Hand-over note after the visit

The customer is a space research group preparing a small re-entry capsule. They need a full-size ground demonstrator: a capsule whose heat shield opens like an umbrella, with a stand. They want two a year.

**Size.** Open, the shield measures 1.0 m across its support points, with a cone half-angle of 45° ± 3°. The test guard leaves 1.15 m. Stowed and rigged for a test, the hard parts must fit 360 mm across and 420 mm high.

**Mass.** The flight budget of 14.54 kg applies to the capsule, plus 1.8 kg for the stand.

**Loads.** Once open, it must withstand 10 kPa and 40 g without closing.

**Duty.** It opens within 10 s of one command, given from behind the guard. A power failure must neither open nor close it. A mechanical safety must be removable from outside the guard. One technician resets it with hand tools and no new parts. It runs indoors for one hour on the customer's two 11.1 V, 2.6 Ah packs. A hoist hangs over the bench.

**Fits.** Their fixtures carry the capsule on four 6 mm pins on a 212 mm circle. They supply the shield cloth (four ceramic layers, 1.5 mm together), a recovery beacon (100 × 72 × 40 mm, 0.7 kg), an inertial unit, a camera and a positioning receiver. Batteries must be reachable with the shield fitted. Between tests, visitors want to see the mechanism without the shield coming off.

**Price.** The aim is 40,000 euros each, with no budget for dies or moulds.

**Our shop.** We are a small precision machining and sheet-metal shop. Our mills have three axes, and one fitter will assemble each unit.

The designer's answer:

## What has to be held, and when

There are three load cases.

- **Stowed:** the opening force is held without power.
- **Opening:** the cloth must not pull on folded supports.
- **Open:** 10 kPa acts on the nose and cloth. On a 310 mm nose that is 10,000 × π × 0.155² ≈ 750 N. The 40 g acts on every part: 0.7 × 40 × 9.81 ≈ 275 N for the beacon. I estimate that the cloth puts 1.43 kN into each of twelve supports; a load test must confirm it.

## Decisions

**1. Twelve poles and a rising nose.** The poles hinge on a 288 mm circle and end 55° from plumb. Once they are at full length, the nose slides up 60 mm, lifts the poles to that angle and draws the cloth taut. With 435 mm poles the tip radius is 144 + 435 sin 55° = 500 mm. The seams lie 44° from the axis.

**2. Telescopic poles in three sections.** A rigid pole folded down makes the stowed capsule about 549 mm high, against 420 allowed. Two strokes of 76 and 95 mm shorten the pole to 264 mm and the capsule to about 378 mm, or 411 mm with the lifting eye in the nose.

One long stroke would need at least 162 mm to stay within 420 mm. It would leave under 18 mm between the last mouth bush and the tip's shoulder for the cloth's fastening, against 30 mm here. It would also deflect the first-stage spring 208 mm instead of 122 mm. I take the two short strokes and pay with twelve more pistons and locks.

**3. Titanium tubes, locked when out.** The tubes are 20, 16 and 12 mm with nominal 1 mm walls. The inner tube's pilot is the thinnest section: 1,430 N / 23.5 mm² = 61 MPa. If the whole pole were inner tube, it would buckle at about 2.6 kN. A hardened 4 mm key drops through a slot into each bronze piston's groove. It loads the middle tube's slot edge to about 145 MPa. The pistons are closed, so air leaking past them slows the stages.

**4. Springs open it.** A motor and screw could do the work: about 93 J over 10 s draws only some 1.7 A at 50% efficiency. But a power failure in those 10 s would leave the shield half open, and the drive adds mass. Three main springs and three 200 N gas springs give 2.05 kN cocked and about 1.1 kN open. Oil in the gas springs keeps the nose below 70 mm/s.

**5. Slide on three columns, not on the shells.** A sliding fit between 250 mm shells means large turned cylinders. Rolled and welded sheet is cheaper, but needs 0.25 mm play a side for roundness. So stainless plungers run in small bronze bushes on a 278 mm circle, and the shells never guide. The price aim decides this.

**6. Pawls take the flight load.** Three sprung pawls drop into the inner shell when the nose is up. I estimate 3.8 kN on each. That is 50 MPa in shear over 9.8 mm, and 155 MPa nominal bearing on the 2.5 mm shell.

A whole shell would weigh 0.24 kg more, so eighty 24 mm holes lighten its skirt. They miss the pawls' tracks, where a strip 36.6 mm wide carries 3,800 / (36.6 × 2.5) = 42 MPa. They never rise above the hinge ring, which would shear a finger in them. A lead bowed to a 25 mm radius dips 3.1 mm into such a hole, and the hinge ring is 3.5 mm away.

**7. One ring releases everything.** Separate releases for twelve poles and three latches mean fifteen actuators. Instead, a servo's eccentric turns one ring 9.6°. The first half of the turn frees the poles; the rest frees the latches. The eccentric rests on dead centre at both ends, so the ring stays put without current. Each latch holds 680 N at its nose, but its long heel puts only 145 N on the ring. I estimate 2.4 N m at the servo, against 1.8 rated and 9.2 stalled. A detent pin locks the ring, and its cord runs through a fairlead to the operator.

**8. Wires set the shape.** Each tip has one 1.5 mm stainless stay, running to the nose above and the aft plate below. The lower eye bolt sets the tip. The hinge's heel stands 3° clear, so it does not fight the wire. A torsion spring starts each pole off plumb.

**9. Cloth that unbuttons.** Twelve gores are clamped under the nose. At each tip, a webbing loop sits on a 4 mm cross pin behind clips. Its four plies carry 1,430 / (4 × 8.5 × 1.5) = 28 MPa. For visitors, five tips stay buttoned and the other gores are thrown back over the nose.

**10. Cocking by spanner.** An M8 bolt pulls the nose down 63.5 mm until the inner shell lands on the aft ring. The torque is about 0.2 × 2,050 N × 8 mm = 3.3 N m. The extra 3.5 mm lets the latches shut. The bolt is then run back.

**11. Fire it hoisted.** A full-length pole hanging plumb would reach below the table. Raised 220 mm, its tip passes about 80 mm above the stand plate.

## How the pieces are made for two units a year

No piece needs a die or mould.

- **Plates, latches, release ring and lock keys:** laser-cut. Latches and keys are hardened, and keys are ground to 4.0 mm. Plates are 6061; the ring is wear steel.
- **Sleeve, band and inner shell:** laser-cut, rolled and welded; 5052 for the first two, 6061 for the shell.
- **Nose dome:** 5052, spun over a mandrel, so it is a plain revolved shape.
- **Body rings:** turned from thick 6061 tube.
- **Legs, heads, feet, clevises, brackets and lock rings:** milled 6061, with outlines cut from one or two ends to suit three axes.
- **Pistons, mouths and slider bushes:** turned bronze, bored in one chucking.
- **Hinge pins, tip pins and pawls:** turned 420 stainless, hardened. Hold-down rods are 303.
- **Pole roots:** 6061, turned, milled and hard anodised. **Tip plugs, spools, guide rods and nose posts:** turned 6061.
- **Uprights and plungers:** drawn tube, 6061 and 304 stainless. **Draw post and plunger plugs:** turned brass.
- **Pole tubes:** drawn titanium. The outer and middle ones are slotted for their keys; the middle and inner ones slide, and are threaded and ground.
- **Springs:** coiled. **Cloth and loops:** cut flat and sewn. **Stand plate:** acetal.
- **Bought:** servo, gas springs, stroke gauge, isolator, connectors, plastic hinge bushes, eye bolts, clips and screws.

## Leads across a moving nose

Leads between sleeve and nose hang in bows that take up the stroke. Most pass rubber grommets in the tray and plug into a junction block on the aft plate; the aerial's lead runs straight to the beacon. The firing lead plugs in under the body. Its control box, behind the guard, is a separate unit and is not designed here. The beacon's aerial and the receiver sit below the metal body. Packs, isolator and inertial unit hang from a hatch under the dome.

## Assembly and service

1. Build up the aft plate with its ring, stay lugs, servo and clevises; add sleeve and band.
2. Fit legs, tubes, free main springs, plungers, rods and hinge ring.
3. Build the inner body aside and lower it in. It stands 40 mm high on the springs until the draw bolt pulls it down.
4. Fit release ring, keeper plate, latches and pawls.
5. Build each pole complete, then screw on its bracket.
6. Fit the finished stays, each held by nuts and a set screw.
7. Lay the cloth and carrier, fit hatch and dome, clamp the cloth, then button and trim the seams with the capsule hoisted.

To reach the batteries, remove one dome screw and six hatch screws; the cloth stays clamped.

## Check against the brief

| Target | Verdict |
|---|---|
| 1.0 m across supports | Met: 1,001 mm |
| Inside 1.15 m | Met: about 1.04 m over the cloth |
| Half-angle 45° ± 3° | Met: 44° at seams, 43° at mid-gore |
| Stowed 360 × 420 mm | Met: about 323 × 378 mm, 411 mm high with the lifting eye |
| 14.54 kg plus 1.8 kg stand | Missed: about 15.9 kg plus 1.7 kg, estimated |
| 10 kPa and 40 g | To be tested |
| Open within 10 s | To be tested, with the separate control box; about 4 s estimated |
| Power failure | Met when stowed and when open, by dead centres, locks and pawls; a failure during the ring's 1 s turn can leave the poles out and the nose latched, so servo and controller need a power reserve that finishes the turn; it isn't in the model yet, and is to be tested |
| Remote safety | Met: detent pin on a cord |
| One-person reset, no new parts | To be tested; needs hoist and spanner |
| One hour on the packs | Met: about 0.8 Ah of 5.2 |
| 212 mm pin circle | Met: four 6.6 mm holes |
| Customer's equipment | Met: all mounted |
| Battery access, visitors' view | Met |
| Two a year, no dies or moulds | Met |
| 40,000 euros | Not costed; served by sheet shells, laser-cut plates and small turned guides; shop hours and bought parts must be priced before release |

Before release, the capsule must lose 15.9 − 14.54 = about 1.4 kg, by windows in the sleeve, and by smaller ones and pockets in the plates, body rings and legs. The model doesn't have these windows and pockets yet. Those in the sleeve must keep fingers and slack stays off the moving shell. How much each piece can give has to be worked out against its load and the bowing below, and the mass added up again.

These weak spots stay open:

- The servo exceeds its rated torque for about half a second. Its maker must confirm that overload, or a stronger servo takes its place.
- Tray and aft plate bow toward each other by an estimated 1.7 mm during cocking. The draw hub spreads the load. The stroke ends at the shell's rim only if the bow stays under the 2 mm between hub and draw post, which leaves 0.3 mm. Work the bow out for the lightened plates, and shorten the hub's stem if it grows.
- Pawl pressure on the thin shell and air braking in the poles both need testing. The pawls bear in 11.5 mm windows, so the peak lies above the nominal 155 MPa; it has to be calculated, and the shell thickened there if it would yield. If the air stops a stage short of its lock, its piston needs a vent.

design.py (build123d, millimetres) builds the pieces and their assembly, and ends with product, the parts list, where each made piece names the folder of its shop programs. Its other words: bodies: what moves as one, the first standing still; joins: how the copies of a body hold; joints: a tree, each at 0 in the pose drawn; stops: copies that meet at the end of a range; loops: pins that close a linkage; followers: pushed along until they touch; springs: their two ends; cables: drawn only; order: each copy with the way it comes from, and how far; show: about six seconds of the product at work; along: threaded on before the wire is fixed; slings: cloth or cord fast to two bodies; yearly: how many are made in a year; spec: the ratings, loads, sizes and flows of such a product; drives: what moves each axis. Part 1 of 4:

FILE: design.py
"""Ground demonstrator of a re-entry capsule whose heat shield opens like an umbrella, standing open on its stand."""

import math

from build123d import *


# Angles round the body, from +x
POLES = 12
POLE_ANGLES = [360 / POLES * k for k in range(POLES)]
COLUMN_ANGLES = [15, 135, 255]
STAY_ANGLES = [a + 30 for a in COLUMN_ANGLES]
ROD_ANGLES = [a + 60 for a in COLUMN_ANGLES]
PAWL_ANGLES = [a + 90 for a in COLUMN_ANGLES]
TUBE_ANGLES = ROD_ANGLES + STAY_ANGLES
BETWEEN_ANGLES = [a + 15 for a in POLE_ANGLES]

# Screws: pitch, clearance hole, cap head and its key
PITCH = {2.5: 0.45, 3: 0.5, 4: 0.7, 5: 0.8, 6: 1, 8: 1.25, 10: 1.5}
CLEAR = {2.5: 2.9, 3: 3.4, 4: 4.5, 5: 5.5, 6: 6.6, 8: 9, 10: 11}
CAP_HEAD = {2.5: (4.5, 2), 3: (5.5, 2.5), 4: (7, 3), 5: (8.5, 4), 6: (10, 5)}
NUT = {3: (5.5, 2.4), 4: (7, 3.2), 5: (8, 4.7), 6: (10, 5.2)}
THIN_NUT = {4: 2, 5: 2.7}  # ISO 4035
SUNK_HEAD = 2.24  # ISO 10642, times d
DRILL_POINT = 0.3  # times d
EDGE = 0.3
LEAD = 0.5
BOND = 0.05  # play of a bonded seat
RUN = 0.08  # play of a sliding seat
PRESS, COLUMN_PRESS = 0.04, 0.06  # interference on 12 and on 22

# Stand
STAND_D, STAND_T = 340, 10
POST_D, POST_R, POST_ANGLES, POST_THREAD = 10, 106, [65, 155, 245, 335], 14
POST_PIN, POST_PIN_H, POST_CONE = 6, 10, 4  # the capsule is set down over these pins
HOIST = 220  # it is fired hanging this high, where its poles pass over the stand
TERMINALS = [(-134, -44), (-76, -84)]
TERMINAL_D, TERMINAL_STEM, TERMINAL_FOOT, TERMINAL_SEAT, TERMINAL_DISC, TERMINAL_STUD, LUG_REACH = 22, 6, 3, 48, 5, 9, 18

# Sleeve and its rings
AFT_Z, AFT_T = 120, 5
SLEEVE_R, SLEEVE_T, SLEEVE_TOP = 125, 1.5, 302
SHELL_PLAY = 0.25  # a side, for the girth and roundness of a welded shell; its seam is dressed flush inside
BAND_T, BAND_H = 2, 18
BAND_R = SLEEVE_R + SHELL_PLAY + BAND_T
SPIGOT_R = SLEEVE_R - SLEEVE_T - SHELL_PLAY
AFT_RING_IN, RING_H, AFT_SCREW_R = 112, 13, 116.5
AFT_SCREW_ANGLES = [a + aside for a in STAY_ANGLES + PAWL_ANGLES for aside in (-12, 12)]
SEAM_ANGLE, SHEET_HOLE, SHELL_HOLE = 45, 6, 4
HINGE_RING_IN, HINGE_RING_R, HINGE_RING_H, HINGE_FLAT = 118, 127, 18, 125
AFT_HUB_R, AFT_RIM_R, AFT_SPOKE, AFT_CORNER = 58, 98, 50, 8  # spoke: degrees
KEEPER_R, KEEPER_T, KEEPER_GAP, KEEPER_BORE = 98, 3, 15, 26
KEEPER_TOP = AFT_Z - KEEPER_GAP
KEEPER_Z = KEEPER_TOP - KEEPER_T

# Release: a ring lies on the keeper plate, and a servo turns it by an eccentric from dead centre to dead centre. Half the turn draws its
# twelve fingers out of the stow eyes on the lower wires; the rest brings three gates under the latches' heels
RELEASE_IN, RELEASE_T, RELEASE_PLAY = 82, 3, 0.2
GUIDE_D, GUIDE_NECK = 13, 8
KEEPER_POST_R = RELEASE_IN - RELEASE_PLAY - GUIDE_NECK / 2
FINGER_IN, FINGER_GAP, FINGER_ROOT, FINGER_TIP, FINGER_MOUTH = 94.5, 4.5, 3, -5, -14  # the last three: aside from the pole
NOTCH_IN, NOTCH_W, NOTCH_WALL = 89, 10.5, 1.5  # in the keeper, where the wall strips the eye off
GATE_IN, GATE_W, GATE_LEAD, HEEL_NOTCH = 93.5, 9, 1.5, 6.5
SERVO_R, SERVO_ANGLE, THROW = 66, ROD_ANGLES[1], 5.5
RELEASE_TURN = 2 * math.degrees(math.asin(THROW / SERVO_R))
SERVO_TURN = 180 - RELEASE_TURN
SERVO, SERVO_END, SERVO_HOLES = (58.5, 33.5, 44), 13.75, [(x, y) for x in (10.5, -41.5) for y in (-13.5, 13.5)]
HORN_D, HORN_H, HORN_SCREW_R, HORN_ANGLES = 26, 4, 11, [90, 180, 270]
ECCENTRIC_D, ECCENTRIC_FLANGE, ECCENTRIC_FLANGE_T, JOURNAL_D, JOURNAL_H = 16.5, 28, 3, 5, 3.7
PRONG_W, PRONG_IN = 8, 56
SAFETY_AT, SAFETY_D, SAFETY_GRIP, SAFETY_TAB = (78, 303), 5, 10, 14  # radius and angle
# The pin's cord runs down through a fairlead, so that a pull from any side draws the pin along its axis, and then out through the same hole
FAIRLEAD_T, FAIRLEAD_DROP, FAIRLEAD_FOOT, FAIRLEAD_BACK, FAIRLEAD_CLEAR = 15, 26, 8, 28, 8
FAIRLEAD_HOLE, FAIRLEAD_MOUTH, FAIRLEAD_SCREW_X, FAIRLEAD_THREAD, CORD_D = 9, 12, (-22, -13), 8, 2

# Uprights and the fittings that hold them
UPRIGHT_R = 139
HEAD_H, HEAD_SCREW_Z, FOOT_SCREW_Z = 28, 281, 131
HEAD_Z, TUBE_Z = SLEEVE_TOP - HEAD_H, AFT_Z + BAND_H
HEAD_EAR, FOOT_EAR, EAR_PAST, EAR_FILLET = 129, 130.5, 5, 5.2
TUBE_D, TUBE_WALL, TUBE_SCREWS = 20, 1.5, 18
COLUMN_D, COLUMN_SCREWS = 25, 21
COLUMN_BORE = COLUMN_D - 2 * TUBE_WALL
SPIGOT_H, CAP_H, CAP_SHANK, CAP_SHANK_H = 5, 11, 12, 14
LEG_Z, LEG_FLOOR, LEG_POCKET = 57, 9, 18
OIL_Z, OIL_THREAD = 240, 1.4  # the screw that plugs a column's oil hole

# Inner body and nose
STROKE, OVERTRAVEL = 60, 3.5  # it is drawn this much further to shut the latches
DRAW = STROKE + OVERTRAVEL
SHELL_R, SHELL_T = 117, 2.5
SHELL_Z = AFT_Z + AFT_T + RING_H + DRAW  # fully drawn, it lands on the aft ring, beside the latches
FORWARD_Z, FORWARD_T, FORWARD_R = 412, 5, 152
FORWARD_TOP = FORWARD_Z + FORWARD_T
FORWARD_RING_IN, FORWARD_SCREW_R, SHELL_SCREW_Z = 104, 109.5, 405
# A hatch under the dome carries the packs, their isolator and the inertial unit, and lays the board open
HATCH_R, HATCH_T, HATCH_WAY, HATCH_SCREW_R, HATCH_SCREW_ANGLES = 105, 5, 90, 96, BETWEEN_ANGLES[::2]
HATCH_NOTCH, HATCH_NOTCH_IN, HATCH_RELIEF = 6, 84, 9  # for the probe's lead; for the heads of the tray's screws
HATCH_TOP = FORWARD_TOP + HATCH_T
NOSE_GAP, NOSE_POST_D, NOSE_POST_R, NOSE_POST_ANGLES = 15, 8, 143, [a + 7.5 for a in POLE_ANGLES]
CARRIER_Z, CARRIER_T, CARRIER_IN = FORWARD_TOP + NOSE_GAP, 5, 124
CARRIER_TOP = CARRIER_Z + CARRIER_T
CLAMP_IN, CLAMP_OUT, CLAMP_T, CLAMP_ROUND = 130, 156, 5, 2  # to its flats, one for each gore
DOME_R, DOME_H, DOME_T, DOME_CORNER, DOME_FLAT, DOME_SKIRT = 155, 40, 1.5, 4, 10, 4
CARRIER_R = DOME_R - DOME_T - 0.2
DOME_Z = CARRIER_Z + DOME_SKIRT
# The carrier centres the dome, and one screw holds its crown to a post on the hatch. The lifting eye takes the place of that screw;
# it is kept under the aft ring, where it turns clear of the keeper plate
LIFT_D, LIFT_THREAD, LIFT_EYE_AT = 16, 14, (117.5, 105)

# Slider drive. Three springs give 1.3 kN cocked and 0.5 kN open, three gas springs 0.75 and 0.6 kN, whose oil holds the stroke under 70 mm/s.
# The main springs go in at their free length, and the draw bolt pulls the nose down over them
PLUNGER_D, PLUNGER_WALL, PLUNGER_Z = 20, 1, 215
PLUG_D, PLUG_FLANGE, PLUG_H = 22, 5, 17
PISTON_H, COLUMN_BUSH_D, COLUMN_BUSH_TAIL = 12, 23.5, 6
MAIN_SPRING = dict(wire=2.8, outer=17, active_coils=50, free_length=369, fitted_length=FORWARD_Z - PLUG_H - LEG_Z - LEG_FLOOR)
MAIN_GUIDE_D, MAIN_GUIDE_H, ROD_THREAD = 10, 210, 10
DAMPER_R, DAMPER_D, DAMPER_ROD, DAMPER_BODY, DAMPER_STUD = 92, 15, 6, 130, 12
# The draw bolt cocks the slider with 3 N m, and is run back before a shot; until then the slider cannot move
DRAW_D, DRAW_L, DRAW_HEAD, DRAW_WASHER, DRAW_FREE = 8, 150, (13, 5.3), (16, 1.6), 0.1
DRAW_POST_D, DRAW_POST_H, DRAW_THREAD, DRAW_SCREW, DRAW_SCREW_THREAD = 14, 130, 30, 10, 13
# The hub's flange spreads the springs' force over the aft plate. Its stem ends short of the draw post, for tray and aft plate bow toward each other
# as the slider is cocked; the two meet just after the inner shell has landed, so that more torque only squeezes the hub
DRAW_HUB_D, DRAW_HUB_T, DRAW_STEM, DRAW_STEM_SHORT, DRAW_HUB_SCREW_R = 48, 6, 16, 2, 16

# Hold-down rods and latches
ROD_D, ROD_NECK, ROD_NECK_H, ROD_HEAD = 10, 6, 12, 3
ROD_FLANGE_D, ROD_FLANGE_T = 18, 3
ROD_SPIGOT, ROD_SHORT = 8, 0.1  # it centres the flange, and ends short so that the screw clamps it
COLLAR_D, COLLAR_H, COLLAR_PIN = 16, 10, 3
COLLAR_Z = HEAD_Z - SPIGOT_H - COLLAR_H
LATCH_R, LATCH_Z, LATCH_T, LATCH_SWING, LATCH_OVER = 128, 104, 5, 40, 12
LATCH_NOSE, LATCH_LEDGE, LATCH_TOE, LATCH_HEEL, LATCH_THROAT = 7.7, 1.5, (10, -4), -33.5, -29.3  # from the pivot
LATCH_TAIL, LATCH_ROOF, LATCH_PIVOT = (-61.5, -19), 13, 4.2
STOP_PIN, STOP_PIN_L, STOP_AT, STOP_SLOT = 3, 24, (12, 195), 3.6  # in an arc slot of the latch
ROD_Z = LATCH_Z + LATCH_LEDGE - ROD_HEAD + STROKE
CLEVIS_IN, CLEVIS_OUT, CLEVIS_H, CLEVIS_SCREW_R, CLEVIS_SCREW_Y = 103, 133, 24, 108, 7.5

# Pawls, inside
PAWL_Z, PAWL_W, PAWL_FRONT, PAWL_FLOOR, PAWL_BORE = 290, 16, 143, 139, 10.1
PAWL_D, PAWL_NOSE, PAWL_SEAT, PAWL_GUIDE, PAWL_STEM, PAWL_TAIL, PAWL_LIFT = 9.8, 12.5, 2.2, 7, 5, 24, 4.8
PAWL_WAY, PAWL_STEM_HOLE, PAWL_WINDOW = 10, 5.2, 11.5  # in the hinge ring, the block and the shells
PAWL_SLOT, PAWL_SLOT_DEPTH = 0.8, 1.6  # a screwdriver holds the pawl while its nut is turned
PAWL_SPRING = dict(wire=0.7, outer=9, active_coils=4, free_length=17, fitted_length=PAWL_FLOOR - SLEEVE_R - PAWL_SEAT)

# Hinges
HINGE_R, HINGE_Z, POLE_OPEN = 144, 315, 55
BRACKET_Z, BRACKET_H, BRACKET_W, BRACKET_EAR, BRACKET_FRONT = 304, 16, 43, 4.5, 150
CHEEKS_W, BRACKET_GAP, BRACKET_SCREW_Y, BRACKET_SCREW_Z = 25, 17.8, 17.2, 312
PIN_D, PIN_HEAD, PIN_HEAD_H, PIN_GROOVE, PIN_GROOVE_W, PIN_END = 4, 7, 1.5, 3.2, 0.7, 1.6  # groove: DIN 6799 3.2
PIN_PLAY = 0.06
BUSH_D, BUSH_L, BUSH_FLANGE, BUSH_T = 5.5, 4, 9.5, 0.75
FORK_R, FORK_W, FORK_SLOT, FORK_FLOOR, FORK_END, HEEL = 7, 16, 9.5, 6.5, 14, 4
HEEL_FREE = 3  # degrees past open before the heel meets: the lower wire alone sets the tip
KICK_WIRE, KICK_R, KICK_TURNS, KICK_PITCH, KICK_LEG, KICK_HOLE, KICK_FREE = 1.2, 3.2, 6, 1.3, 12, 1.5, 15
KICK_HANG = 20  # from plumb, where the kick spring balances a long pole
KICK_WRAP = 360 * KICK_TURNS + 90 - POLE_OPEN
KICK_Y = KICK_PITCH * KICK_WRAP / 720

# Poles; places are measured along the pole from its pin
POLE = 435
OUTER_D, MIDDLE_D, INNER_D, POLE_WALL = 20, 16, 12, 1
GROUND = 0.1  # off the diameter of the two tubes that slide
OUTER_END, MIDDLE_END = 153, 293
LOCK_BACK = 26
OUTER_LOCK, MIDDLE_LOCK = OUTER_END - LOCK_BACK, MIDDLE_END - LOCK_BACK
ROOT_END, ROOT_SPIGOT, ROOT_SEAT, ROOT_BORE = 18, 23, 17, 15
ROOT_TOP = ROOT_END + ROOT_SPIGOT
MOUTH_H, MOUTH_FLANGE = 14, 1
PISTON_REAR, PISTON_SEAT, GROOVE_REAR, GROOVE_FRONT = 10, 5, 2.5, 2.35  # from the lock, which gives 0.4 under load
# The springs give 16 and 15 N stowed, and 6 N out. The pistons are closed: air follows them only through their play, and brakes
# each stage to about 1 m/s
MIDDLE_BORE, INNER_BORE, PISTON_FLOOR, PISTON_TAIL, PISTON_TAIL_D = 8.5, 5, 4, 30, 10.8
FINE, SOCKET_THREAD, TUBE_THREAD, TUBE_PILOT = 0.5, 6, 8.5, 1.5  # the fine thread of tube and piston
MIDDLE_START, INNER_START = OUTER_LOCK + PISTON_SEAT, MIDDLE_LOCK + PISTON_SEAT
OUTER_SPRING = dict(wire=0.85, outer=14.2, active_coils=17, free_length=146, fitted_length=OUTER_LOCK - PISTON_REAR - ROOT_SEAT)
INNER_SPRING = dict(wire=0.8, outer=13.2, active_coils=23, free_length=186, fitted_length=MIDDLE_LOCK - PISTON_REAR - MIDDLE_START)
MIDDLE_STROKE, INNER_STROKE = OUTER_LOCK - PISTON_REAR - ROOT_TOP, INNER_SPRING["fitted_length"] - PISTON_TAIL
LOCK_W, LOCK_WALL, LOCK_LUG, LOCK_POCKET, LOCK_REACH, LOCK_LIFT = 7, 2.7, 7.8, 5.8, 3.5, 2.8
KEY_T, KEY_L, KEY_LEAD, KEY_RAMP, KEY_SLOT, POCKET_D = 4, 18, 1.2, 20, 4.1, 4  # the key is ground to thickness
KEY_SLOT_DEPTH = LOCK_REACH + 0.1
LOCK_SPRING = dict(wire=0.3, outer=3.6, active_coils=5, free_length=9, fitted_length=LOCK_POCKET)
SPOOL_D, SPOOL_L, SPOOL_GROOVE, SPOOL_ROOT, SPOOL_SEAT = 15, 24, 2.5, 10, 3.5
TIP_NECK, TIP_HEAD, TIP_SPIGOT, TIP_BOND = 8, 9, 10, 0.2
TIP_PIN_BACK, TIP_PIN_HOLE = 11.5, 4.1  # a cross pin behind the spool takes the cloth's pull
INNER_END = POLE - SPOOL_D / 2 - TIP_HEAD

# Stays. Each is one rope, made up on the bench with a nipple in its middle and an eye bolt at each end, and is fitted last. The nipple drops
# into the spool, under a set screw. Both eye bolts slide through plain holes between two nuts, so the rope is never twisted. The lower one
# draws the tip down and the cloth taut, 2 mm of seam either way, and the upper one then takes up its own run. They are trimmed with the
# capsule hoisted: an open spanner, 7 across and 3 thick, reaches the inner nut from below and swings 60 degrees.
# A stow eye on the lower run is hung on the release ring, and keeps the pole short and shut with 21 N
WIRE_D, NIPPLE_D, NIPPLE_L, NIPPLE_POCKET, NIPPLE_FLOOR = 1.5, 4, 10, 4.1, 2  # the floor lies behind the spool's axis
TIP_GROOVE = (SPOOL_ROOT + WIRE_D) / 2
ANCHOR_R, ADJUST, ADJUSTER_EYE = 146, 4, (4.5, 4, 6.5)  # either way; the eye's radius, wire and rise
ANCHOR_Z, ADJUSTER_H = FORWARD_Z - THIN_NUT[5] - ADJUST - ADJUSTER_EYE[2], FORWARD_T + 2 * (THIN_NUT[5] + ADJUST) + 0.6
STAY_LUG_R, STAY_LUG_W, STAY_LUG_H, STAY_LUG_DROP, STAY_SLOPE = 108, 8, 13, 8.5, 7.5
TRIM, WIRE_EYE = 5, (4, 3, 5.5)  # as ADJUST and ADJUSTER_EYE
WIRE_EYE_H = STAY_LUG_W + 2 * (THIN_NUT[4] + TRIM)
STOW_EYE_R, STOW_EYE_WIRE, STOW_EYE_AT = 4, 1, 68

# Equipment
TRAY_R, TRAY_T, TRAY_GAP, TRAY_POST_R, TRAY_POST_ANGLES = 110, 6, 60, 96, [45 + 60 * k for k in range(6)]
TRAY_TOP = FORWARD_Z - TRAY_GAP
TRAY_Z = TRAY_TOP - TRAY_T
BOARD_R, BOARD_T, BOARD_GAP, BOARD_HOLE_R, BOARD_ANGLES = 78, 1.6, 10, 70, [45, 135, 225, 315]
BOARD_Z = TRAY_TOP + BOARD_GAP
PACK, PACK_Y, PACK_EAR, PACK_SCREW_X = (70, 56, 20), 53, 3, 43  # three 18650 cells side by side
IMU, IMU_SCREW_X = (46, 46, 26), 16
ISOLATOR, ISOLATOR_X, ISOLATOR_BUSH, ISOLATOR_KEY = (29, 19, 20), -64, 12, (1.8, 0.8)  # its bush is M12 x 1, with a keyway
BEACON, BEACON_Y, BEACON_SCREWS = (100, 72, 40), 46, (80, 52)
# The aerials look aft from the open side of the keeper plate
AERIAL_AT, AERIAL_D, AERIAL_H, AERIAL_THREAD = (66, 53), 9, 45, 6.35  # SMA bulkhead, 1/4-36
RECEIVER, RECEIVER_AT, RECEIVER_SCREW_X, RECEIVER_LEAD = (44, 30, 20), (48, 140), 15, 6
GAUGE_AT, GAUGE_D, GAUGE_ROD, GAUGE_BODY = (88, 148), 13, 4, 120  # radius and angle
GROMMETS, GROMMET_HOLE, GROMMET_BORE, GROMMET_D, GROMMET_LIP, GROMMET_BARB = [(95, 85), (95, 190), (95, 305)], 12, 8, 16, 2, 0.7
JUNCTION, JUNCTION_AT, JUNCTION_SCREW_X = (60, 16, 14), (30, 75), 34
CAMERA, CAMERA_AT, CAMERA_LENS, CAMERA_SCREW_X = (28, 20, 14), (68, 335), 12, 10.5
SOCKET_AT, PROBE_AT = (67, 97), (131, 0)

# Shield: twelve gores of one flat pattern, lapped and sewn along the poles to a cone that lies on the tips
CLOTH_T, CLOTH_GIVE = 1.5, 0.3  # four layers of woven ceramic as one
CLOTH_Z = CARRIER_Z - CLOTH_T
GORE_PAST, GORE_SHORT, SEAM_LAP = 10, 3, 10  # past the tip; short of the first seam
HEM_W, HEM_BACK = 10, 18
# Each gore ends in a tab, which turns over the clamp ring's round edge, is clamped under the carrier by a nose screw, and is hemmed
# round a bolt rope behind the ring. Its half widths are at the outside and the inside of the ring
TAB_OUT, TAB_IN, BOLT_ROPE = 38, 30, 3
# A forked loop of polyester webbing, 30 x 1.5 and 9 kN, is box-stitched under each seam, and its two straps are sewn back over 60 mm. Their eyes
# are pushed over the tip's cross pin, and kept there by clips. It is marked on the open frame, and sewn 2 mm short of its mark
LOOP_W, LOOP_SLOT, LOOP_WRAP, LOOP_RISE, LOOP_FORK, LOOP_TAIL = 30, 13, 235, 30, 36, 70  # the last three: from the pin
HOOKED = 5  # tips that are buttoned in
# The other gores are thrown back. Each fold: where it meets the first and the second seam, its angle and its radius.
FOLDS = {
    5: [(472, 364, 98, 12)],
    6: [(345, 124, 111, 8), (377, 176, 89, 7), (398, 478, -95, 7)],
    7: [(141, 47, 180, 8), (205, 461, 59, 23)],
    8: [(52, 24, 192, 7), (83, 71, 7, 200), (178, 110, 13, 115), (212, 164, -17, 85), (362, 194, 50, 23), (393, 473, -27, 45)],
    9: [(28, 44, 199, 8), (87, 120, 8, 200), (207, 402, 39, 35)],
    10: [(36, 89, 108, 8), (60, 176, 93, 12), (388, 208, 53, 21)],
    11: [(80, 198, 100, 8), (161, 226, 78, 15), (186, 268, -174, 6), (214, 464, 186, 6)],
    12: [(198, 435, 125, 7), (264, 470, -135, 7)],
}


# ---------------------------------------------------------------- places

UP = (Align.CENTER, Align.CENTER, Align.MIN)
DOWN = (Align.CENTER, Align.CENTER, Align.MAX)
OUTWARD = (Align.MIN, Align.CENTER)
FLIP = Rot(180, 0, 0)


def polar(radius, angle):
    return radius * math.cos(math.radians(angle)), radius * math.sin(math.radians(angle))


def around(angles, x=0, z=0, ys=(0,)):
    """Upright places at these angles, with x pointing outward."""
    return [Rot(0, 0, a) * Pos(x, y, z) for a in angles for y in ys]


def radial(angles, x, z, ys=(0,)):
    """Places whose z points outward."""
    return [p * Rot(0, 90, 0) for p in around(angles, x, z, ys)]


def pair(half):
    return -half, half


def spots(places):
    return [(p.position.X, p.position.Y) for p in places]


def way(place, x, y, z):
    return list((place * Pos(x, y, z)).position - place.position)


def head_screws(z):
    return radial(COLUMN_ANGLES, HEAD_EAR, z, pair(COLUMN_SCREWS)) + radial(TUBE_ANGLES + PAWL_ANGLES, HEAD_EAR, z, pair(TUBE_SCREWS))


def foot_screws(z):
    return radial(COLUMN_ANGLES, FOOT_EAR, z, pair(COLUMN_SCREWS)) + radial(TUBE_ANGLES, FOOT_EAR, z, pair(TUBE_SCREWS))


def bracket_screws(z):
    return radial(POLE_ANGLES, HINGE_FLAT + BRACKET_EAR, z, pair(BRACKET_SCREW_Y))


def crossings(tube_angles, radius):
    """Angles at which the fittings' screws pass through a wall of this radius."""
    rows = [(a, COLUMN_SCREWS) for a in COLUMN_ANGLES] + [(a, TUBE_SCREWS) for a in tube_angles]
    return [a + math.degrees(math.asin(y / radius)) for a, half in rows for y in pair(half)]


CLEVIS_SCREWS = around(ROD_ANGLES, CLEVIS_SCREW_R, 0, pair(CLEVIS_SCREW_Y))
SERVO_PLACE = around([SERVO_ANGLE], SERVO_R)[0]
SERVO_SCREWS = spots([SERVO_PLACE * Pos(x, y) for x, y in SERVO_HOLES])
JUNCTION_PLACE, CAMERA_PLACE, RECEIVER_PLACE = (Pos(*polar(r, a)) * Rot(0, 0, a + 90) for r, a in (JUNCTION_AT, CAMERA_AT, RECEIVER_AT))
JUNCTION_SCREWS, CAMERA_SCREWS, RECEIVER_SCREWS = (
    spots([place * Pos(x, 0) for x in pair(half)]) for place, half in ((JUNCTION_PLACE, JUNCTION_SCREW_X), (CAMERA_PLACE, CAMERA_SCREW_X), (RECEIVER_PLACE, RECEIVER_SCREW_X)))
PACK_SCREWS = [(x, y) for y in pair(PACK_Y) for x in pair(PACK_SCREW_X)]
IMU_SCREWS = [(x, 0) for x in pair(IMU_SCREW_X)]
BEACON_HOLES = [(x, y) for x in pair(BEACON_SCREWS[0] / 2) for y in pair(BEACON_SCREWS[1] / 2)]
NOSE_SCREWS = [polar(NOSE_POST_R, a) for a in NOSE_POST_ANGLES]
BEACON_PLACES = [(x, BEACON_Y + y) for x, y in BEACON_HOLES]
ANCHORS = [polar(ANCHOR_R, a) for a in POLE_ANGLES]
AFT_SCREWS = [polar(AFT_SCREW_R, a) for a in AFT_SCREW_ANGLES]
STAY_LUG_SCREWS = [polar(STAY_LUG_R, a) for a in POLE_ANGLES]
DRAW_HUB_SCREWS = [polar(DRAW_HUB_SCREW_R, a) for a in COLUMN_ANGLES]
HATCH_SCREWS = [polar(HATCH_SCREW_R, a) for a in HATCH_SCREW_ANGLES]
TRAY_POSTS = [polar(TRAY_POST_R, a) for a in TRAY_POST_ANGLES]
FAIRLEAD_SCREWS = [polar(SAFETY_AT[0] + x, SAFETY_AT[1]) for x in FAIRLEAD_SCREW_X]

# Holes of the plates: centres, diameter, and whether they are tapped
AFT_HOLES = [
    (AFT_SCREWS + STAY_LUG_SCREWS + spots(CLEVIS_SCREWS), CLEAR[4], False),
    ([polar(KEEPER_POST_R, a) for a in COLUMN_ANGLES] + [polar(*GAUGE_AT)], CLEAR[4], False),
    ([polar(POST_R, a) for a in POST_ANGLES] + [polar(DAMPER_R, a) for a in COLUMN_ANGLES], CLEAR[6], False),
    ([(0, 0)], DRAW_STEM + 0.2, False),
    (DRAW_HUB_SCREWS, CLEAR[3], False),
    (spots([SERVO_PLACE]), ECCENTRIC_FLANGE + 1, False),
    (SERVO_SCREWS, CLEAR[2.5], False),
    (JUNCTION_SCREWS, 3, True),
]
SAFETY_HOLE = SAFETY_D + 0.2
KEEPER_HOLES = [
    ([polar(KEEPER_POST_R, a) for a in COLUMN_ANGLES], CLEAR[4], False),
    ([(0, 0)], KEEPER_BORE, False),
    (spots([SERVO_PLACE]), JOURNAL_D + 0.2, False),
    ([polar(*SAFETY_AT)], SAFETY_HOLE, False),
    (CAMERA_SCREWS + RECEIVER_SCREWS + FAIRLEAD_SCREWS, CLEAR[3], False),
    ([polar(*CAMERA_AT)], CAMERA_LENS + 1, False),
    ([polar(*RECEIVER_AT)], RECEIVER_LEAD, False),
    ([polar(*AERIAL_AT)], 6.5, False),  # SMA bulkhead
    ([polar(*SOCKET_AT)], 16.2, False),  # GX16 panel socket
]
RELEASE_HOLES = [([polar(SAFETY_AT[0], SAFETY_AT[1] - turn) for turn in (0, RELEASE_TURN)], SAFETY_HOLE, False)]  # it is pinned shut or open
FORWARD_HOLES = [
    ([polar(FORWARD_SCREW_R, a) for a in BETWEEN_ANGLES], CLEAR[4], False),
    (NOSE_SCREWS + TRAY_POSTS, CLEAR[4], False),
    ([polar(UPRIGHT_R, a) for a in COLUMN_ANGLES + ROD_ANGLES] + ANCHORS, CLEAR[5], False),
    (HATCH_SCREWS, 4, True),
]
HATCH_HOLES = [(HATCH_SCREWS, CLEAR[4], False), (TRAY_POSTS, HATCH_RELIEF, False), (IMU_SCREWS, CLEAR[3], False), (PACK_SCREWS, 3, True)]
TRAY_HOLES = [
    (TRAY_POSTS + BEACON_PLACES + [polar(*GAUGE_AT)], CLEAR[4], False),
    ([polar(DAMPER_R, a) for a in COLUMN_ANGLES], CLEAR[6], False),
    ([(0, 0)], CLEAR[DRAW_SCREW], False),
    ([polar(BOARD_HOLE_R, a) for a in BOARD_ANGLES], 3, True),
    ([polar(*g) for g in GROMMETS], GROMMET_HOLE, False),
]
CARRIER_HOLES = [(NOSE_SCREWS + [polar(*PROBE_AT)], 4, True)]
CLAMP_HOLES = [(NOSE_SCREWS, CLEAR[4], False), (ANCHORS, CLEAR[5], False)]
STAND_HOLES = [([polar(POST_R, a) for a in POST_ANGLES], 6), (TERMINALS, 3)]  # countersunk from below


# ---------------------------------------------------------------- features

def broken(corners):
    """The points of a closed outline; a third number chamfers that corner."""
    points = []
    for before, (a, b, *size), after in zip(corners[-1:] + corners[:-1], corners, corners[1:] + corners[:1]):
        for other in (before, after) if size else ():
            share = size[0] / math.dist((a, b), other[:2])
            points.append((a + (other[0] - a) * share, b + (other[1] - b) * share))
        if not size:
            points.append((a, b))
    return points


def half_section(corners):
    """The sketch of a turned piece, from (radius, height) corners."""
    with BuildSketch(Plane.XZ) as sketch:
        Polygon(*broken(corners), align=None)
    return sketch.sketch


def ring_section(inside, outside, height, edge=EDGE):
    return [(inside, 0, edge), (outside, 0, edge), (outside, height, edge), (inside, height, edge)]


def bar_section(d, height, edge=LEAD):
    return [(0, 0), (d / 2, 0, edge), (d / 2, height, edge), (0, height)]


def drilled(d, depth):
    """A hole down from the current places, with the drill's point."""
    Cylinder(d / 2, depth, align=DOWN, mode=Mode.SUBTRACT)
    with Locations((0, 0, -depth)):
        Cone(0, d / 2, DRILL_POINT * d, align=DOWN, mode=Mode.SUBTRACT)


def tap_drill_depth(d, depth):
    return depth + 3 * PITCH[d]


def tapped(d, depth):
    drilled(d - PITCH[d], tap_drill_depth(d, depth))
    Cylinder(d / 2, depth, align=DOWN, mode=Mode.SUBTRACT)


def through(places, d, depth):
    with Locations(*places):
        Cylinder(d / 2, depth, align=DOWN, mode=Mode.SUBTRACT)


def plate_holes(rows, thickness):
    for centres, d, _ in rows:
        through([(x, y, thickness) for x, y in centres], d, thickness)


# ---------------------------------------------------------------- stand

def make_stand_plate():
    with BuildPart() as plate:
        Cylinder(STAND_D / 2, STAND_T, align=UP)
        for centres, d in STAND_HOLES:
            with Locations(*[Pos(x, y) * FLIP for x, y in centres]):
                CounterSinkHole(CLEAR[d] / 2, SUNK_HEAD * d / 2, STAND_T, 90)
    return plate.part


POST_H = AFT_Z - STAND_T
POST_SECTION = [
    (0, 0), (POST_D / 2, 0, LEAD), (POST_D / 2, POST_H, EDGE), (POST_PIN / 2, POST_H), (POST_PIN / 2, POST_H + POST_PIN_H - POST_CONE),
    (POST_PIN / 4, POST_H + POST_PIN_H), (0, POST_H + POST_PIN_H)]


def make_stand_post():
    with BuildPart() as post:
        revolve(half_section(POST_SECTION), Axis.Z)
        with Locations(FLIP):
            tapped(6, POST_THREAD)
    return post.part


TERMINAL_THREAD = 7
TERMINAL_SECTION = [
    (0, 0), (TERMINAL_D / 2, 0, EDGE), (TERMINAL_D / 2, TERMINAL_FOOT, EDGE), (TERMINAL_STEM / 2, TERMINAL_FOOT),
    (TERMINAL_STEM / 2, TERMINAL_SEAT - TERMINAL_DISC), (TERMINAL_D / 2, TERMINAL_SEAT - TERMINAL_DISC, EDGE),
    (TERMINAL_D / 2, TERMINAL_SEAT, EDGE), (2.5, TERMINAL_SEAT), (2.5, TERMINAL_SEAT + TERMINAL_STUD, LEAD), (0, TERMINAL_SEAT + TERMINAL_STUD)]


def make_terminal_post():
    with BuildPart() as post:
        revolve(half_section(TERMINAL_SECTION), Axis.Z)
        with Locations(FLIP):
            tapped(3, TERMINAL_THREAD)
    return post.part


# ---------------------------------------------------------------- sleeve

def aft_outline():
    with BuildSketch() as window:
        Circle(AFT_RIM_R)
        Circle(AFT_HUB_R, mode=Mode.SUBTRACT)
        Polygon((0, 0), *[polar(2 * SLEEVE_R, side * (60 - AFT_SPOKE / 2)) for side in (-1, 0, 1)], align=None, mode=Mode.INTERSECT)
        fillet([v for v in window.vertices() if abs(v.Y) > 1], AFT_CORNER)
    with BuildSketch() as outline:
        Circle(SPIGOT_R)
        with Locations(*around([a for a in ROD_ANGLES if a != SERVO_ANGLE])):
            add(window.sketch, mode=Mode.SUBTRACT)
        with Locations(*around([LIFT_EYE_AT[1]], LIFT_EYE_AT[0] - CLEAR[6] / 2)):  # for the lifting eye's shank
            SlotOverall(SLEEVE_R, CLEAR[6], align=OUTWARD, mode=Mode.SUBTRACT)
    return outline.sketch


def make_aft_plate():
    with BuildPart() as plate:
        extrude(aft_outline(), AFT_T)
        plate_holes(AFT_HOLES, AFT_T)
    return plate.part


AFT_RING_SECTION = ring_section(AFT_RING_IN, SPIGOT_R, RING_H, LEAD)
RADIAL_DEPTH = 24
AFT_RING_HOLES = [  # places, thread and depth
    (around(AFT_SCREW_ANGLES, AFT_SCREW_R, RING_H), 4, RING_H), (around([LIFT_EYE_AT[1]], LIFT_EYE_AT[0], RING_H), 6, RING_H),
    (foot_screws(FOOT_SCREW_Z - AFT_Z - AFT_T), 4, RADIAL_DEPTH - 2), (radial(POLE_ANGLES, SPIGOT_R, FOOT_SCREW_Z - AFT_Z - AFT_T), 3, SPIGOT_R - AFT_RING_IN + 1)]


def make_aft_ring():
    with BuildPart() as ring:
        revolve(half_section(AFT_RING_SECTION), Axis.Z)
        for places, d, depth in AFT_RING_HOLES:
            through(places, d, depth)
    return ring.part


STAY_LUG_BOLT = Rot(0, STAY_SLOPE, 0) * Pos(0, 0, -STAY_LUG_DROP) * Rot(0, 90, 0)  # its z runs out along the lower wire


def stay_lug_outline():
    """Side view: it leans, so that the nuts' faces stand square to the wire."""
    with BuildSketch() as outline:
        Rectangle(STAY_LUG_W, 2 * STAY_LUG_H, rotation=-STAY_SLOPE)
        fillet(outline.vertices(), 1)
        split(bisect_by=Plane.XZ)
    return outline.sketch


def make_stay_lug():
    with BuildPart() as lug:
        extrude(Plane.XZ * stay_lug_outline(), STAY_LUG_W / 2, both=True)
        through([STAY_LUG_BOLT * Pos(0, 0, STAY_LUG_W / 2)], CLEAR[4], STAY_LUG_W)
        tapped(4, STAY_LUG_DROP)
    return lug.part


# Rolled shells: outer radius, thickness, height, and rows of holes (angles, height, diameter)
BAND_HOLES = (POLE_ANGLES, FOOT_SCREW_Z - AFT_Z, SHELL_HOLE)
SLEEVE = (SLEEVE_R, SLEEVE_T, SLEEVE_TOP - AFT_Z, [
    (crossings(TUBE_ANGLES, SLEEVE_R - SLEEVE_T / 2), FOOT_SCREW_Z - AFT_Z, SHEET_HOLE),
    (crossings(TUBE_ANGLES + PAWL_ANGLES, SLEEVE_R - SLEEVE_T / 2), HEAD_SCREW_Z - AFT_Z, SHEET_HOLE),
    (PAWL_ANGLES, PAWL_Z - AFT_Z, PAWL_WINDOW), BAND_HOLES])
BAND = (BAND_R, BAND_T, BAND_H, [(crossings(TUBE_ANGLES, BAND_R - BAND_T / 2), FOOT_SCREW_Z - AFT_Z, SHEET_HOLE), BAND_HOLES])
SHELL_SCREW_ANGLES = [a + 7.5 for a in POLE_ANGLES]
# Holes lighten the inner shell's skirt, clear of its seam and the pawls' tracks; the hinge ring covers the top row even when the nose is up
LIGHT_D, LIGHT_ROWS = 24, (18, 47, 76, 105)
LIGHT_ANGLES = [a for a in range(0, 360, 15) if a not in PAWL_ANGLES + [SEAM_ANGLE]]
SHELL = (SHELL_R, SHELL_T, FORWARD_Z - SHELL_Z, [
    (SHELL_SCREW_ANGLES, SHELL_SCREW_Z - SHELL_Z, SHELL_HOLE), (PAWL_ANGLES, PAWL_Z - SHELL_Z, PAWL_WINDOW),
    *[(LIGHT_ANGLES, z, LIGHT_D) for z in LIGHT_ROWS]])


def rolled(radius, thickness, height, rows):
    with BuildPart() as shell:
        with BuildSketch():
            Circle(radius)
            Circle(radius - thickness, mode=Mode.SUBTRACT)
        extrude(amount=height)
        for angles, z, d in rows:
            through(radial(angles, radius + 1, z), d, thickness + 2)
    return shell.part


def make_sleeve():
    return rolled(*SLEEVE)


def make_aft_band():
    return rolled(*BAND)


def make_inner_shell():
    return rolled(*SHELL)


HINGE_RING_TOP = HEAD_H + HINGE_RING_H
HINGE_RING_SECTION = [(HINGE_RING_IN, 0, LEAD), (SPIGOT_R, 0, 1), (SPIGOT_R, HEAD_H), (HINGE_RING_R, HEAD_H, EDGE), (HINGE_RING_R, HINGE_RING_TOP, EDGE), (HINGE_RING_IN, HINGE_RING_TOP, 1)]
HINGE_RING_HOLES = [(head_screws(HEAD_SCREW_Z - HEAD_Z), 4, True), (bracket_screws(BRACKET_SCREW_Z - HEAD_Z), 3, True), (radial(PAWL_ANGLES, HEAD_EAR, PAWL_Z - HEAD_Z), PAWL_WAY, False)]


def make_hinge_ring():
    with BuildPart() as ring:
        revolve(half_section(HINGE_RING_SECTION), Axis.Z)
        with BuildSketch():  # a flat for each bracket
            RegularPolygon(HINGE_FLAT, POLES, major_radius=False, rotation=180 / POLES)
        extrude(amount=HINGE_RING_TOP, mode=Mode.INTERSECT)
        for places, d, _ in HINGE_RING_HOLES:
            through(places, d, RADIAL_DEPTH)
    return ring.part


# ---------------------------------------------------------------- release

def keeper_outline():
    with BuildSketch() as outline:
        Circle(KEEPER_R)
        with Locations(*around(POLE_ANGLES, NOTCH_IN, 0, [NOTCH_WALL - NOTCH_W / 2])):
            RectangleRounded(KEEPER_R, NOTCH_W, 1, align=OUTWARD, mode=Mode.SUBTRACT)
        with Locations(*around(ROD_ANGLES, GATE_IN)):
            RectangleRounded(KEEPER_R, HEEL_NOTCH, 0.5, align=OUTWARD, mode=Mode.SUBTRACT)
    return outline.sketch


def make_keeper_plate():
    with BuildPart() as plate:
        extrude(keeper_outline(), KEEPER_T)
        plate_holes(KEEPER_HOLES, KEEPER_T)
    return plate.part


def release_outline():
    """As it stands when it is shut."""
    slot, fork = ECCENTRIC_D + RELEASE_PLAY, [SERVO_ANGLE - RELEASE_TURN / 2]
    with BuildSketch() as outline:
        Circle(KEEPER_R)
        Circle(RELEASE_IN, mode=Mode.SUBTRACT)
        with Locations(*around(fork, PRONG_IN)):
            RectangleRounded(RELEASE_IN + 2 - PRONG_IN, slot + 2 * PRONG_W, 2, align=OUTWARD)
        with Locations(*around(fork, PRONG_IN)):
            SlotCenterToCenter(2 * (SERVO_R + 1 - PRONG_IN), slot, mode=Mode.SUBTRACT)
        with Locations(*around([SAFETY_AT[1] - RELEASE_TURN / 2], SAFETY_AT[0])):
            SlotOverall(2 * SAFETY_TAB, SAFETY_TAB, rotation=90)
        with Locations(*around(POLE_ANGLES, FINGER_IN - FINGER_GAP, 0, [(FINGER_ROOT + FINGER_MOUTH) / 2])):
            RectangleRounded(FINGER_GAP, FINGER_ROOT - FINGER_MOUTH, 1, align=OUTWARD, mode=Mode.SUBTRACT)
        with Locations(*around(POLE_ANGLES, FINGER_IN - FINGER_GAP / 2, 0, [(FINGER_TIP + FINGER_MOUTH) / 2])):
            Rectangle(KEEPER_R, FINGER_TIP - FINGER_MOUTH, align=OUTWARD, mode=Mode.SUBTRACT)
        with Locations(*around([a - RELEASE_TURN for a in ROD_ANGLES], GATE_IN, 0, [GATE_LEAD])):
            RectangleRounded(KEEPER_R, GATE_W, 0.5, align=OUTWARD, mode=Mode.SUBTRACT)
    return outline.sketch


def make_release_ring():
    with BuildPart() as ring:
        extrude(release_outline(), RELEASE_T)
        plate_holes(RELEASE_HOLES, RELEASE_T)
    return ring.part


GUIDE_STEP = RELEASE_T + 0.3
GUIDE_SECTION = [(0, 0), (GUIDE_NECK / 2, 0, EDGE), (GUIDE_NECK / 2, GUIDE_STEP), (GUIDE_D / 2, GUIDE_STEP, EDGE), (GUIDE_D / 2, KEEPER_GAP, EDGE), (0, KEEPER_GAP)]


def make_keeper_standoff():
    """Its neck centres the release ring, and its shoulder keeps it down."""
    with BuildPart() as standoff:
        revolve(half_section(GUIDE_SECTION), Axis.Z)
        Hole(4 / 2)
    return standoff.part


HORN_Z = AFT_Z + AFT_T - HORN_H
ECCENTRIC_H = HORN_Z - KEEPER_TOP - 0.3
HORN_SCREWS = [polar(HORN_SCREW_R, a) for a in HORN_ANGLES]


def make_eccentric():
    """It hangs from the servo's horn, and its journal runs in the keeper plate."""
    with BuildPart() as eccentric:
        Cylinder(ECCENTRIC_FLANGE / 2, ECCENTRIC_FLANGE_T, align=DOWN)
        with Locations((THROW, 0, 0)):
            Cylinder(ECCENTRIC_D / 2, ECCENTRIC_H, align=DOWN)
        Cylinder(JOURNAL_D / 2, ECCENTRIC_H + JOURNAL_H, align=DOWN)
        lead_in(eccentric, -ECCENTRIC_H - JOURNAL_H)
        through(HORN_SCREWS, CLEAR[2.5], ECCENTRIC_FLANGE_T)
    return eccentric.part


FAIRLEAD_H = FAIRLEAD_DROP + FAIRLEAD_FOOT
FAIRLEAD_TAPS = [Pos(x, 0, FAIRLEAD_T / 2) * Rot(-90, 0, 0) for x in FAIRLEAD_SCREW_X]
FAIRLEAD_MOUTHS = [Pos(0, -drop, FAIRLEAD_T / 2) * Rot(turn, 0, 0) for drop, turn in ((FAIRLEAD_DROP, -90), (FAIRLEAD_H, 90))]


def fairlead_outline():
    """Side view, from where the safety pin leaves the keeper plate."""
    with BuildSketch() as outline:
        Polygon((-FAIRLEAD_BACK, 0), (-FAIRLEAD_BACK, -FAIRLEAD_H), (FAIRLEAD_CLEAR, -FAIRLEAD_H), (FAIRLEAD_CLEAR, -FAIRLEAD_DROP),
                (-FAIRLEAD_CLEAR, -FAIRLEAD_DROP), (-FAIRLEAD_CLEAR, 0), align=None)
        fillet([v for v in outline.vertices() if v.Y < 0], 1.5)
    return outline.sketch


def make_fairlead():
    with BuildPart() as fairlead:
        extrude(fairlead_outline(), FAIRLEAD_T)
        with Locations(*FAIRLEAD_TAPS):
            tapped(3, FAIRLEAD_THREAD)
        with Locations(*FAIRLEAD_MOUTHS):
            CounterSinkHole(FAIRLEAD_HOLE / 2, FAIRLEAD_MOUTH / 2, FAIRLEAD_FOOT, 90)
    return fairlead.part


DRAW_STEM_H = TRAY_Z - DRAW_POST_H - DRAW - DRAW_STEM_SHORT - AFT_Z
DRAW_HUB_SECTION = [
    (CLEAR[DRAW_D] / 2, -DRAW_HUB_T, LEAD), (DRAW_HUB_D / 2, -DRAW_HUB_T, LEAD), (DRAW_HUB_D / 2, 0, EDGE), (DRAW_STEM / 2, 0),
    (DRAW_STEM / 2, DRAW_STEM_H, LEAD), (CLEAR[DRAW_D] / 2, DRAW_STEM_H, EDGE)]


def make_draw_hub():
    with BuildPart() as hub:
        revolve(half_section(DRAW_HUB_SECTION), Axis.Z)
        through(DRAW_HUB_SCREWS, 3, DRAW_HUB_T)
    return hub.part


DRAW_POST_SECTION = bar_section(DRAW_POST_D, DRAW_POST_H)
DRAW_BORE, DRAW_BORE_H = DRAW_SCREW - PITCH[DRAW_SCREW], DRAW_POST_H - DRAW_THREAD


def make_draw_post():
    """The draw bolt's nut, hanging from the tray."""
    with BuildPart() as post:
        revolve(half_section(DRAW_POST_SECTION), Axis.Z)
        Hole(DRAW_D / 2)
        with Locations((0, 0, DRAW_POST_H)):
            drilled(DRAW_BORE, DRAW_BORE_H)
        through([(0, 0, DRAW_POST_H)], DRAW_SCREW, DRAW_SCREW_THREAD)
    return post.part


# ---------------------------------------------------------------- uprights; fittings are drawn about their tube's axis

def fitting_outline(d, seat, ear, screws):
    """A round boss with two ears, hollowed to lie on the body."""
    with BuildSketch() as outline:
        Circle(d / 2)
        with Locations((ear - UPRIGHT_R, 0)):
            Rectangle(d, 2 * (screws + EAR_PAST), align=(Align.MAX, Align.CENTER))
        fillet_x = ear - UPRIGHT_R + EAR_FILLET
        fillet_y = math.sqrt((d / 2 + EAR_FILLET) ** 2 - fillet_x ** 2)
        Polygon((0, 0), (fillet_x, fillet_y), (-d, fillet_y), (-d, -fillet_y), (fillet_x, -fillet_y), align=None)
        with Locations(*[(fillet_x, y) for y in pair(fillet_y)]):
            Circle(EAR_FILLET, mode=Mode.SUBTRACT)
        with Locations((-UPRIGHT_R, 0)):
            Circle(seat, mode=Mode.SUBTRACT)
    return outline.sketch


def ear_holes(ear, screws, z):
    return radial([0], ear - UPRIGHT_R, z, pair(screws))


LEG_OUTLINE = (COLUMN_D, BAND_R, FOOT_EAR, COLUMN_SCREWS)

COLUMN_HEAD_OUTLINE = (COLUMN_D, SLEEVE_R, HEAD_EAR, COLUMN_SCREWS)
TUBE_FOOT_OUTLINE = (TUBE_D, BAND_R, FOOT_EAR, TUBE_SCREWS)
TUBE_HEAD_OUTLINE = (TUBE_D, SLEEVE_R, HEAD_EAR, TUBE_SCREWS)
LEG_H, EAR_DEPTH = TUBE_Z - LEG_Z, 10
LEG_SPIGOT, TUBE_SPIGOT, FOOT_BORE = COLUMN_BORE - 0.2, TUBE_D - 2 * TUBE_WALL - 0.2, ROD_D + 0.4
LEG_EARS = ear_holes(FOOT_EAR, COLUMN_SCREWS, FOOT_SCREW_Z - LEG_Z)
COLUMN_HEAD_EARS = ear_holes(HEAD_EAR, COLUMN_SCREWS, HEAD_SCREW_Z - HEAD_Z)
TUBE_FOOT_EARS = ear_holes(FOOT_EAR, TUBE_SCREWS, FOOT_SCREW_Z - AFT_Z)
TUBE_HEAD_EARS = ear_holes(HEAD_EAR, TUBE_SCREWS, HEAD_SCREW_Z - HEAD_Z)


def lead_in(part, z, size=EDGE):
    """Chamfers the whole circles at this height."""
    chamfer([e for e in part.edges().filter_by(GeomType.CIRCLE) if e.is_closed and abs(e.arc_center.Z - z) < 0.01], size)


def make_leg():
    with BuildPart() as leg:
        extrude(fitting_outline(*LEG_OUTLINE), LEG_H)
        Cylinder(LEG_SPIGOT / 2, LEG_H + SPIGOT_H, align=UP)
        through([(0, 0, LEG_H + SPIGOT_H)], LEG_POCKET, LEG_H + SPIGOT_H - LEG_FLOOR)
        lead_in(leg, LEG_H + SPIGOT_H)
        with Locations(FLIP):
            CounterSinkHole(CLEAR[5] / 2, SUNK_HEAD * 5 / 2, LEG_FLOOR, 90)
        through(LEG_EARS, CLEAR[4], EAR_DEPTH)
    return leg.part


def make_column_head():
    with BuildPart() as head:
        extrude(fitting_outline(*COLUMN_HEAD_OUTLINE), HEAD_H)
        Hole(COLUMN_BORE / 2)
        lead_in(head, HEAD_H)
        through(COLUMN_HEAD_EARS, CLEAR[4], EAR_DEPTH)
    return head.part


def make_tube_foot():
    with BuildPart() as foot:
        extrude(fitting_outline(*TUBE_FOOT_OUTLINE), BAND_H)
        Cylinder(TUBE_SPIGOT / 2, BAND_H + SPIGOT_H, align=UP)
        Hole(FOOT_BORE / 2)
        lead_in(foot, BAND_H + SPIGOT_H)
        through(TUBE_FOOT_EARS, CLEAR[4], EAR_DEPTH)
    return foot.part


def make_tube_head():
    with BuildPart() as head:
        extrude(fitting_outline(*TUBE_HEAD_OUTLINE), HEAD_H)
        Cylinder(TUBE_SPIGOT / 2, SPIGOT_H, align=DOWN)
        Hole(CAP_SHANK / 2)
        lead_in(head, -SPIGOT_H)
        lead_in(head, HEAD_H)
        through(TUBE_HEAD_EARS, CLEAR[4], EAR_DEPTH)
    return head.part


def tube_section(d, wall, length):
    return [(d / 2 - wall, 0), (d / 2, 0), (d / 2, length), (d / 2 - wall, length)]


def tube(d, wall, length):
    with BuildPart() as stock:
        with BuildSketch():
            Circle(d / 2)
            Circle(d / 2 - wall, mode=Mode.SUBTRACT)
        extrude(amount=length)
    return stock.part


def turned(corners):
    with BuildPart() as piece:
        revolve(half_section(corners), Axis.Z)
    return piece.part


UPRIGHT_H, PLUNGER_H = HEAD_Z - TUBE_Z, FORWARD_Z - PLUG_FLANGE - PLUNGER_Z
OIL_HOLE = radial([0], COLUMN_D / 2, OIL_Z - TUBE_Z)[0]


def make_column_tube():
    with BuildPart() as column:
        add(tube(COLUMN_D, TUBE_WALL, UPRIGHT_H))
        through([OIL_HOLE], 3, 2 * TUBE_WALL)
    return column.part


def make_upright_tube():
    return tube(TUBE_D, TUBE_WALL, UPRIGHT_H)


def make_plunger():
    return tube(PLUNGER_D, PLUNGER_WALL, PLUNGER_H)


COLUMN_BUSH_SECTION = [
    (PLUNGER_D / 2 + 0.1, -HEAD_H - COLUMN_BUSH_TAIL, 0.2), (LEG_SPIGOT / 2, -HEAD_H - COLUMN_BUSH_TAIL, EDGE), (LEG_SPIGOT / 2, -HEAD_H),
    ((COLUMN_BORE + COLUMN_PRESS) / 2, 1 - HEAD_H), ((COLUMN_BORE + COLUMN_PRESS) / 2, 0), (COLUMN_BUSH_D / 2, 0), (COLUMN_BUSH_D / 2, CAP_H, LEAD), (PLUNGER_D / 2 + 0.1, CAP_H, EDGE)]
CAP_OUTSIDE = [((CAP_SHANK + PRESS) / 2, -CAP_SHANK_H, EDGE), ((CAP_SHANK + PRESS) / 2, 0), (TUBE_D / 2, 0, EDGE), (TUBE_D / 2, CAP_H, LEAD)]
ROD_BUSH_SECTION = [(ROD_D / 2 + 0.1, -CAP_SHANK_H, 0.2), *CAP_OUTSIDE, (ROD_D / 2 + 0.1, CAP_H, LEAD)]
STAY_CAP_SECTION = [(0, -CAP_SHANK_H), *CAP_OUTSIDE, (0, CAP_H)]
PLUNGER_PISTON_SECTION = ring_section((PLUNGER_D + BOND) / 2, COLUMN_BORE / 2 - 0.15, PISTON_H, 0.2)
PLUG_SHANK = PLUNGER_D - 2 * PLUNGER_WALL - BOND
PLUNGER_PLUG_SECTION = [(0, -PLUG_H), (PLUG_SHANK / 2, -PLUG_H, EDGE), (PLUG_SHANK / 2, -PLUG_FLANGE), (PLUG_D / 2, -PLUG_FLANGE, EDGE), (PLUG_D / 2, 0, EDGE), (0, 0)]
MAIN_GUIDE_SECTION = [(0, 0), (MAIN_GUIDE_D / 2, 0, EDGE), (MAIN_GUIDE_D / 2, MAIN_GUIDE_H, 1.5), (0, MAIN_GUIDE_H)]
ROD_SEAT, ROD_H = FORWARD_Z - ROD_FLANGE_T - ROD_Z, FORWARD_Z - ROD_SHORT - ROD_Z
ROD_SECTION = [
    (0, 0), (ROD_D / 2, 0, LEAD), (ROD_D / 2, ROD_HEAD), (ROD_NECK / 2, ROD_HEAD), (ROD_NECK / 2, ROD_HEAD + ROD_NECK_H),
    (ROD_D / 2, ROD_HEAD + ROD_NECK_H), (ROD_D / 2, ROD_SEAT), ((ROD_SPIGOT - RUN) / 2, ROD_SEAT), ((ROD_SPIGOT - RUN) / 2, ROD_H, EDGE), (0, ROD_H)]
ROD_FLANGE_SECTION = ring_section(ROD_SPIGOT / 2, ROD_FLANGE_D / 2, ROD_FLANGE_T)
COLLAR_SECTION = ring_section(ROD_D / 2 + 0.05, COLLAR_D / 2, COLLAR_H)
COLLAR_PIN_Z = COLLAR_Z + COLLAR_H / 2


def make_column_bush():
    return turned(COLUMN_BUSH_SECTION)


def make_rod_bush():
    return turned(ROD_BUSH_SECTION)


def make_stay_cap():
    return turned(STAY_CAP_SECTION)


def make_plunger_piston():
    return turned(PLUNGER_PISTON_SECTION)


def make_plunger_plug():
    with BuildPart() as plug:
        revolve(half_section(PLUNGER_PLUG_SECTION), Axis.Z)
        tapped(5, ROD_THREAD)
    return plug.part


def make_main_guide():
    with BuildPart() as guide:
        revolve(half_section(MAIN_GUIDE_SECTION), Axis.Z)
        with Locations(FLIP):
            tapped(5, ROD_THREAD)
    return guide.part


def make_hold_down_rod():
    with BuildPart() as rod:
        revolve(half_section(ROD_SECTION), Axis.Z)
        with Locations((0, 0, ROD_H)):
            tapped(5, ROD_THREAD)
        through(radial([0], ROD_D / 2, COLLAR_PIN_Z - ROD_Z), COLLAR_PIN - 0.02, ROD_D)
    return rod.part


def make_rod_flange():
    return turned(ROD_FLANGE_SECTION)


def make_rod_collar():
    with BuildPart() as collar:
        revolve(half_section(COLLAR_SECTION), Axis.Z)
        through(radial([0], COLLAR_D / 2, COLLAR_H / 2), COLLAR_PIN + 0.1, COLLAR_D)
    return collar.part


def coil(spring):
    return tube(spring["outer"], spring["wire"], spring["fitted_length"])


def make_main_spring():
    return coil(MAIN_SPRING)


# ---------------------------------------------------------------- pawls and latches

def pawl_block_outline():
    with BuildSketch() as outline:
        with Locations((HEAD_EAR - UPRIGHT_R, 0)):
            Rectangle(PAWL_W, 2 * (TUBE_SCREWS + EAR_PAST), align=(Align.MAX, Align.CENTER))
            Rectangle(PAWL_FRONT - HEAD_EAR, PAWL_W, align=(Align.MIN, Align.CENTER))
        fillet([v for v in outline.vertices() if abs(v.Y) < PAWL_W and v.X < 0], EAR_FILLET)
        fillet(outline.vertices().group_by(Axis.X)[-1], 1)
        with Locations((-UPRIGHT_R, 0)):
            Circle(SLEEVE_R, mode=Mode.SUBTRACT)
    return outline.sketch


def make_pawl_block():
    with BuildPart() as block:
        extrude(pawl_block_outline(), HEAD_H)
        through(radial([0], PAWL_FLOOR - UPRIGHT_R, PAWL_Z - HEAD_Z), PAWL_BORE, PAWL_FRONT - SLEEVE_R)
        through(radial([0], PAWL_FRONT - UPRIGHT_R, PAWL_Z - HEAD_Z), PAWL_STEM_HOLE, PAWL_FRONT - PAWL_FLOOR)
        through(TUBE_HEAD_EARS, CLEAR[4], EAR_DEPTH)
    return block.part


PAWL_STOP = PAWL_FLOOR - SLEEVE_R - PAWL_LIFT
PAWL_THREAD = PAWL_TAIL - PAWL_STOP - 2
PAWL_SECTION = [  # the nut on its M5 stem sets its reach; run down six turns, it draws the pawl and holds it out for cocking
    (0, -PAWL_NOSE), (PAWL_D / 2, -PAWL_NOSE, 0.8), (PAWL_D / 2, PAWL_SEAT, EDGE), (PAWL_GUIDE / 2, PAWL_SEAT), (PAWL_GUIDE / 2, PAWL_STOP), (PAWL_STEM / 2, PAWL_STOP),
    (PAWL_STEM / 2, PAWL_TAIL, LEAD), (0, PAWL_TAIL)]
